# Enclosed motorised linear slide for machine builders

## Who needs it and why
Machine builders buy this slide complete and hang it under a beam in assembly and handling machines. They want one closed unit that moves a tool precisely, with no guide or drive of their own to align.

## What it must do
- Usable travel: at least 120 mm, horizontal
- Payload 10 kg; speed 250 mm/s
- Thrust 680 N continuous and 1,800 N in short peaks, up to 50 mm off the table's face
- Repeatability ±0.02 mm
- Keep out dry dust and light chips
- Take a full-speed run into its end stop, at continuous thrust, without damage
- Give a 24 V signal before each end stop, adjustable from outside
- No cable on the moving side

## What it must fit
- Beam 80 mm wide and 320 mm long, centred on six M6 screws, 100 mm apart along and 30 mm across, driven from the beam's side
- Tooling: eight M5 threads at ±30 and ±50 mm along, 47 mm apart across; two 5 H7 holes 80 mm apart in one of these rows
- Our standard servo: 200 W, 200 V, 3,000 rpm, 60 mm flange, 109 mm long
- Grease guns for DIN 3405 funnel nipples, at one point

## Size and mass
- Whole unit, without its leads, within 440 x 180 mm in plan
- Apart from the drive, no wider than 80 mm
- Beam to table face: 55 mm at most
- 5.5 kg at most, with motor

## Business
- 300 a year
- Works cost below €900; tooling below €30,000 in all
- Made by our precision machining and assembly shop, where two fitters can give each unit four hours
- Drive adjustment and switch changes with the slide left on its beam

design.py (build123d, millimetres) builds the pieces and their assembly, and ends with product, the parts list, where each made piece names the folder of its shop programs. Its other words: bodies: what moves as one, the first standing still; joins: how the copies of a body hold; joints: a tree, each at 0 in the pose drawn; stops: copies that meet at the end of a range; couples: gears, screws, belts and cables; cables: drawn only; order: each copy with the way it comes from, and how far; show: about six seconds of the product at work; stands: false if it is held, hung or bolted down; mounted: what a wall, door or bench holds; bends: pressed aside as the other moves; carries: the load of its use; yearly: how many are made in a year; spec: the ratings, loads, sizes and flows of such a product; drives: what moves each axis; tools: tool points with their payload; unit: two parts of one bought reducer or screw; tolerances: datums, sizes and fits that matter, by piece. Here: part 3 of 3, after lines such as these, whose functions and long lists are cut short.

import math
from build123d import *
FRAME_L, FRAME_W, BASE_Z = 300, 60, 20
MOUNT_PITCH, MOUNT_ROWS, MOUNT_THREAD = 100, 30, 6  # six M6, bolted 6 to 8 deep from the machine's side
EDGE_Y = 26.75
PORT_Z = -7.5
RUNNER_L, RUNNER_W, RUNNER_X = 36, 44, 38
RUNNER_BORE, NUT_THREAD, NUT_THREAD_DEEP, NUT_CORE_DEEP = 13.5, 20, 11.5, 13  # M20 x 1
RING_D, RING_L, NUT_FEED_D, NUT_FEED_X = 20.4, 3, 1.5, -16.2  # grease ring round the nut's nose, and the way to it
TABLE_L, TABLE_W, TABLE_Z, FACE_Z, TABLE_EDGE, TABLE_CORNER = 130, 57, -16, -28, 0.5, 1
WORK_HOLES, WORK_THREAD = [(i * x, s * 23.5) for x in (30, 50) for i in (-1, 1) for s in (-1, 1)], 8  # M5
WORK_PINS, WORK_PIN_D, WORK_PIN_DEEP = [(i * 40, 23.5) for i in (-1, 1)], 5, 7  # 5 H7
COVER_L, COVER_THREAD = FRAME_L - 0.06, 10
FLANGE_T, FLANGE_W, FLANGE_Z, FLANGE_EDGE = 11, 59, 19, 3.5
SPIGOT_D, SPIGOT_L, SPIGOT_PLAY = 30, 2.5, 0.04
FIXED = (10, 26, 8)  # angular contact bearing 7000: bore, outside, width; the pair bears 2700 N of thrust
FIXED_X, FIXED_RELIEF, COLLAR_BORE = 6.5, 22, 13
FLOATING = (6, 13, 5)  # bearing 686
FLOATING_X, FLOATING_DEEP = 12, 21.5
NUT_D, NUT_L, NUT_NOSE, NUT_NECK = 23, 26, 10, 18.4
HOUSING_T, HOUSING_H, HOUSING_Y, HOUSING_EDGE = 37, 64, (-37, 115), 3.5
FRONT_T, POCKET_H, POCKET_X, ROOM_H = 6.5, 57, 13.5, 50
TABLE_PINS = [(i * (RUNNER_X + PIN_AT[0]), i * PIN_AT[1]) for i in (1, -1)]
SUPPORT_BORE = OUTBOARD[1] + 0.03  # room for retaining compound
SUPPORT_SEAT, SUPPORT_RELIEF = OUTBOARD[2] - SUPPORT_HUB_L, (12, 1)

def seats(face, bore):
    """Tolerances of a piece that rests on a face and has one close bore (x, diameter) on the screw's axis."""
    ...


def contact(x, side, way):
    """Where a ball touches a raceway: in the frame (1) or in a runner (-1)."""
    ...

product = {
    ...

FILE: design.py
    "tolerances": {
        # Raceways: height over the base and spacing; the gauge of the balls takes up what is left of the spacing
        "Frame": {"general": "ISO 2768-mK", "datums": [[50, MOUNT_ROWS / 2, BASE_Z], contact(50, 1, 1)],
                  "features": [{"at": contact(50, s, 1), "position": 0.01, "ra": 0.2} for s in (1, -1)]},
        # The two runners of an axis are ground in one holding, so that their necks stand equally high
        "Runner block": {"general": "ISO 2768-mK", "datums": [[10, 0, TABLE_Z], contact(8, 1, -1)],
                         "features": [*({"at": contact(8, s, -1), "position": 0.01, "ra": 0.2} for s in (1, -1)),
                                      {"at": [RING_L + 3 - RUNNER_L / 2, 0, -NUT_THREAD / 2], "position": 0.1},
                                      {"at": [-RUNNER_L / 2, 0, -NUT_D / 2], "place": 0.02}]},
        "Table": {"general": "ISO 2768-mK", "datums": [[0, 10, TABLE_Z], *([x, y, TABLE_Z - 1] for x, y in TABLE_PINS)],
                  "features": [{"at": [0, WORK_HOLES[1][1], FACE_Z], "place": 0.03},
                               *({"at": [x, y, TABLE_Z - 1], "size": "H7", "position": 0.03} for x, y in TABLE_PINS),
                               *({"at": [x, y, FACE_Z + 2], "size": "H7", "position": 0.05} for x, y in WORK_PINS)]},
        "Drive end block": seats([0, 0, FLANGE_Z - 1], (FIXED_X + FIXED[2], FIXED[1])),
        "Idle end block": seats([0, 0, FLANGE_Z - 1], (FLOATING_X + FLOATING[2] / 2, FLOATING[1])),
        "Support flange": seats([0, 0, HOUSING_H / 2 - 5], (SUPPORT_SEAT / 2, SUPPORT_BORE)),
        "Belt housing": seats([0, 0, ROOM_H / 2], (FRONT_T / 2, SPIGOT_D)),
        **{name: {"general": "ISO 2768-mK", "datums": [[COVER_L / 2, EDGE_Y, PORT_Z - 4]], "features": [{"at": [-COVER_L / 2, EDGE_Y, PORT_Z - 4], "place": 0.05}]}
           for name in ("Side cover", "Switch cover")},
        "together": [["Frame", "Drive end block"], ["Frame", "Idle end block"], ["Belt housing", "Support flange"]],
    },
}
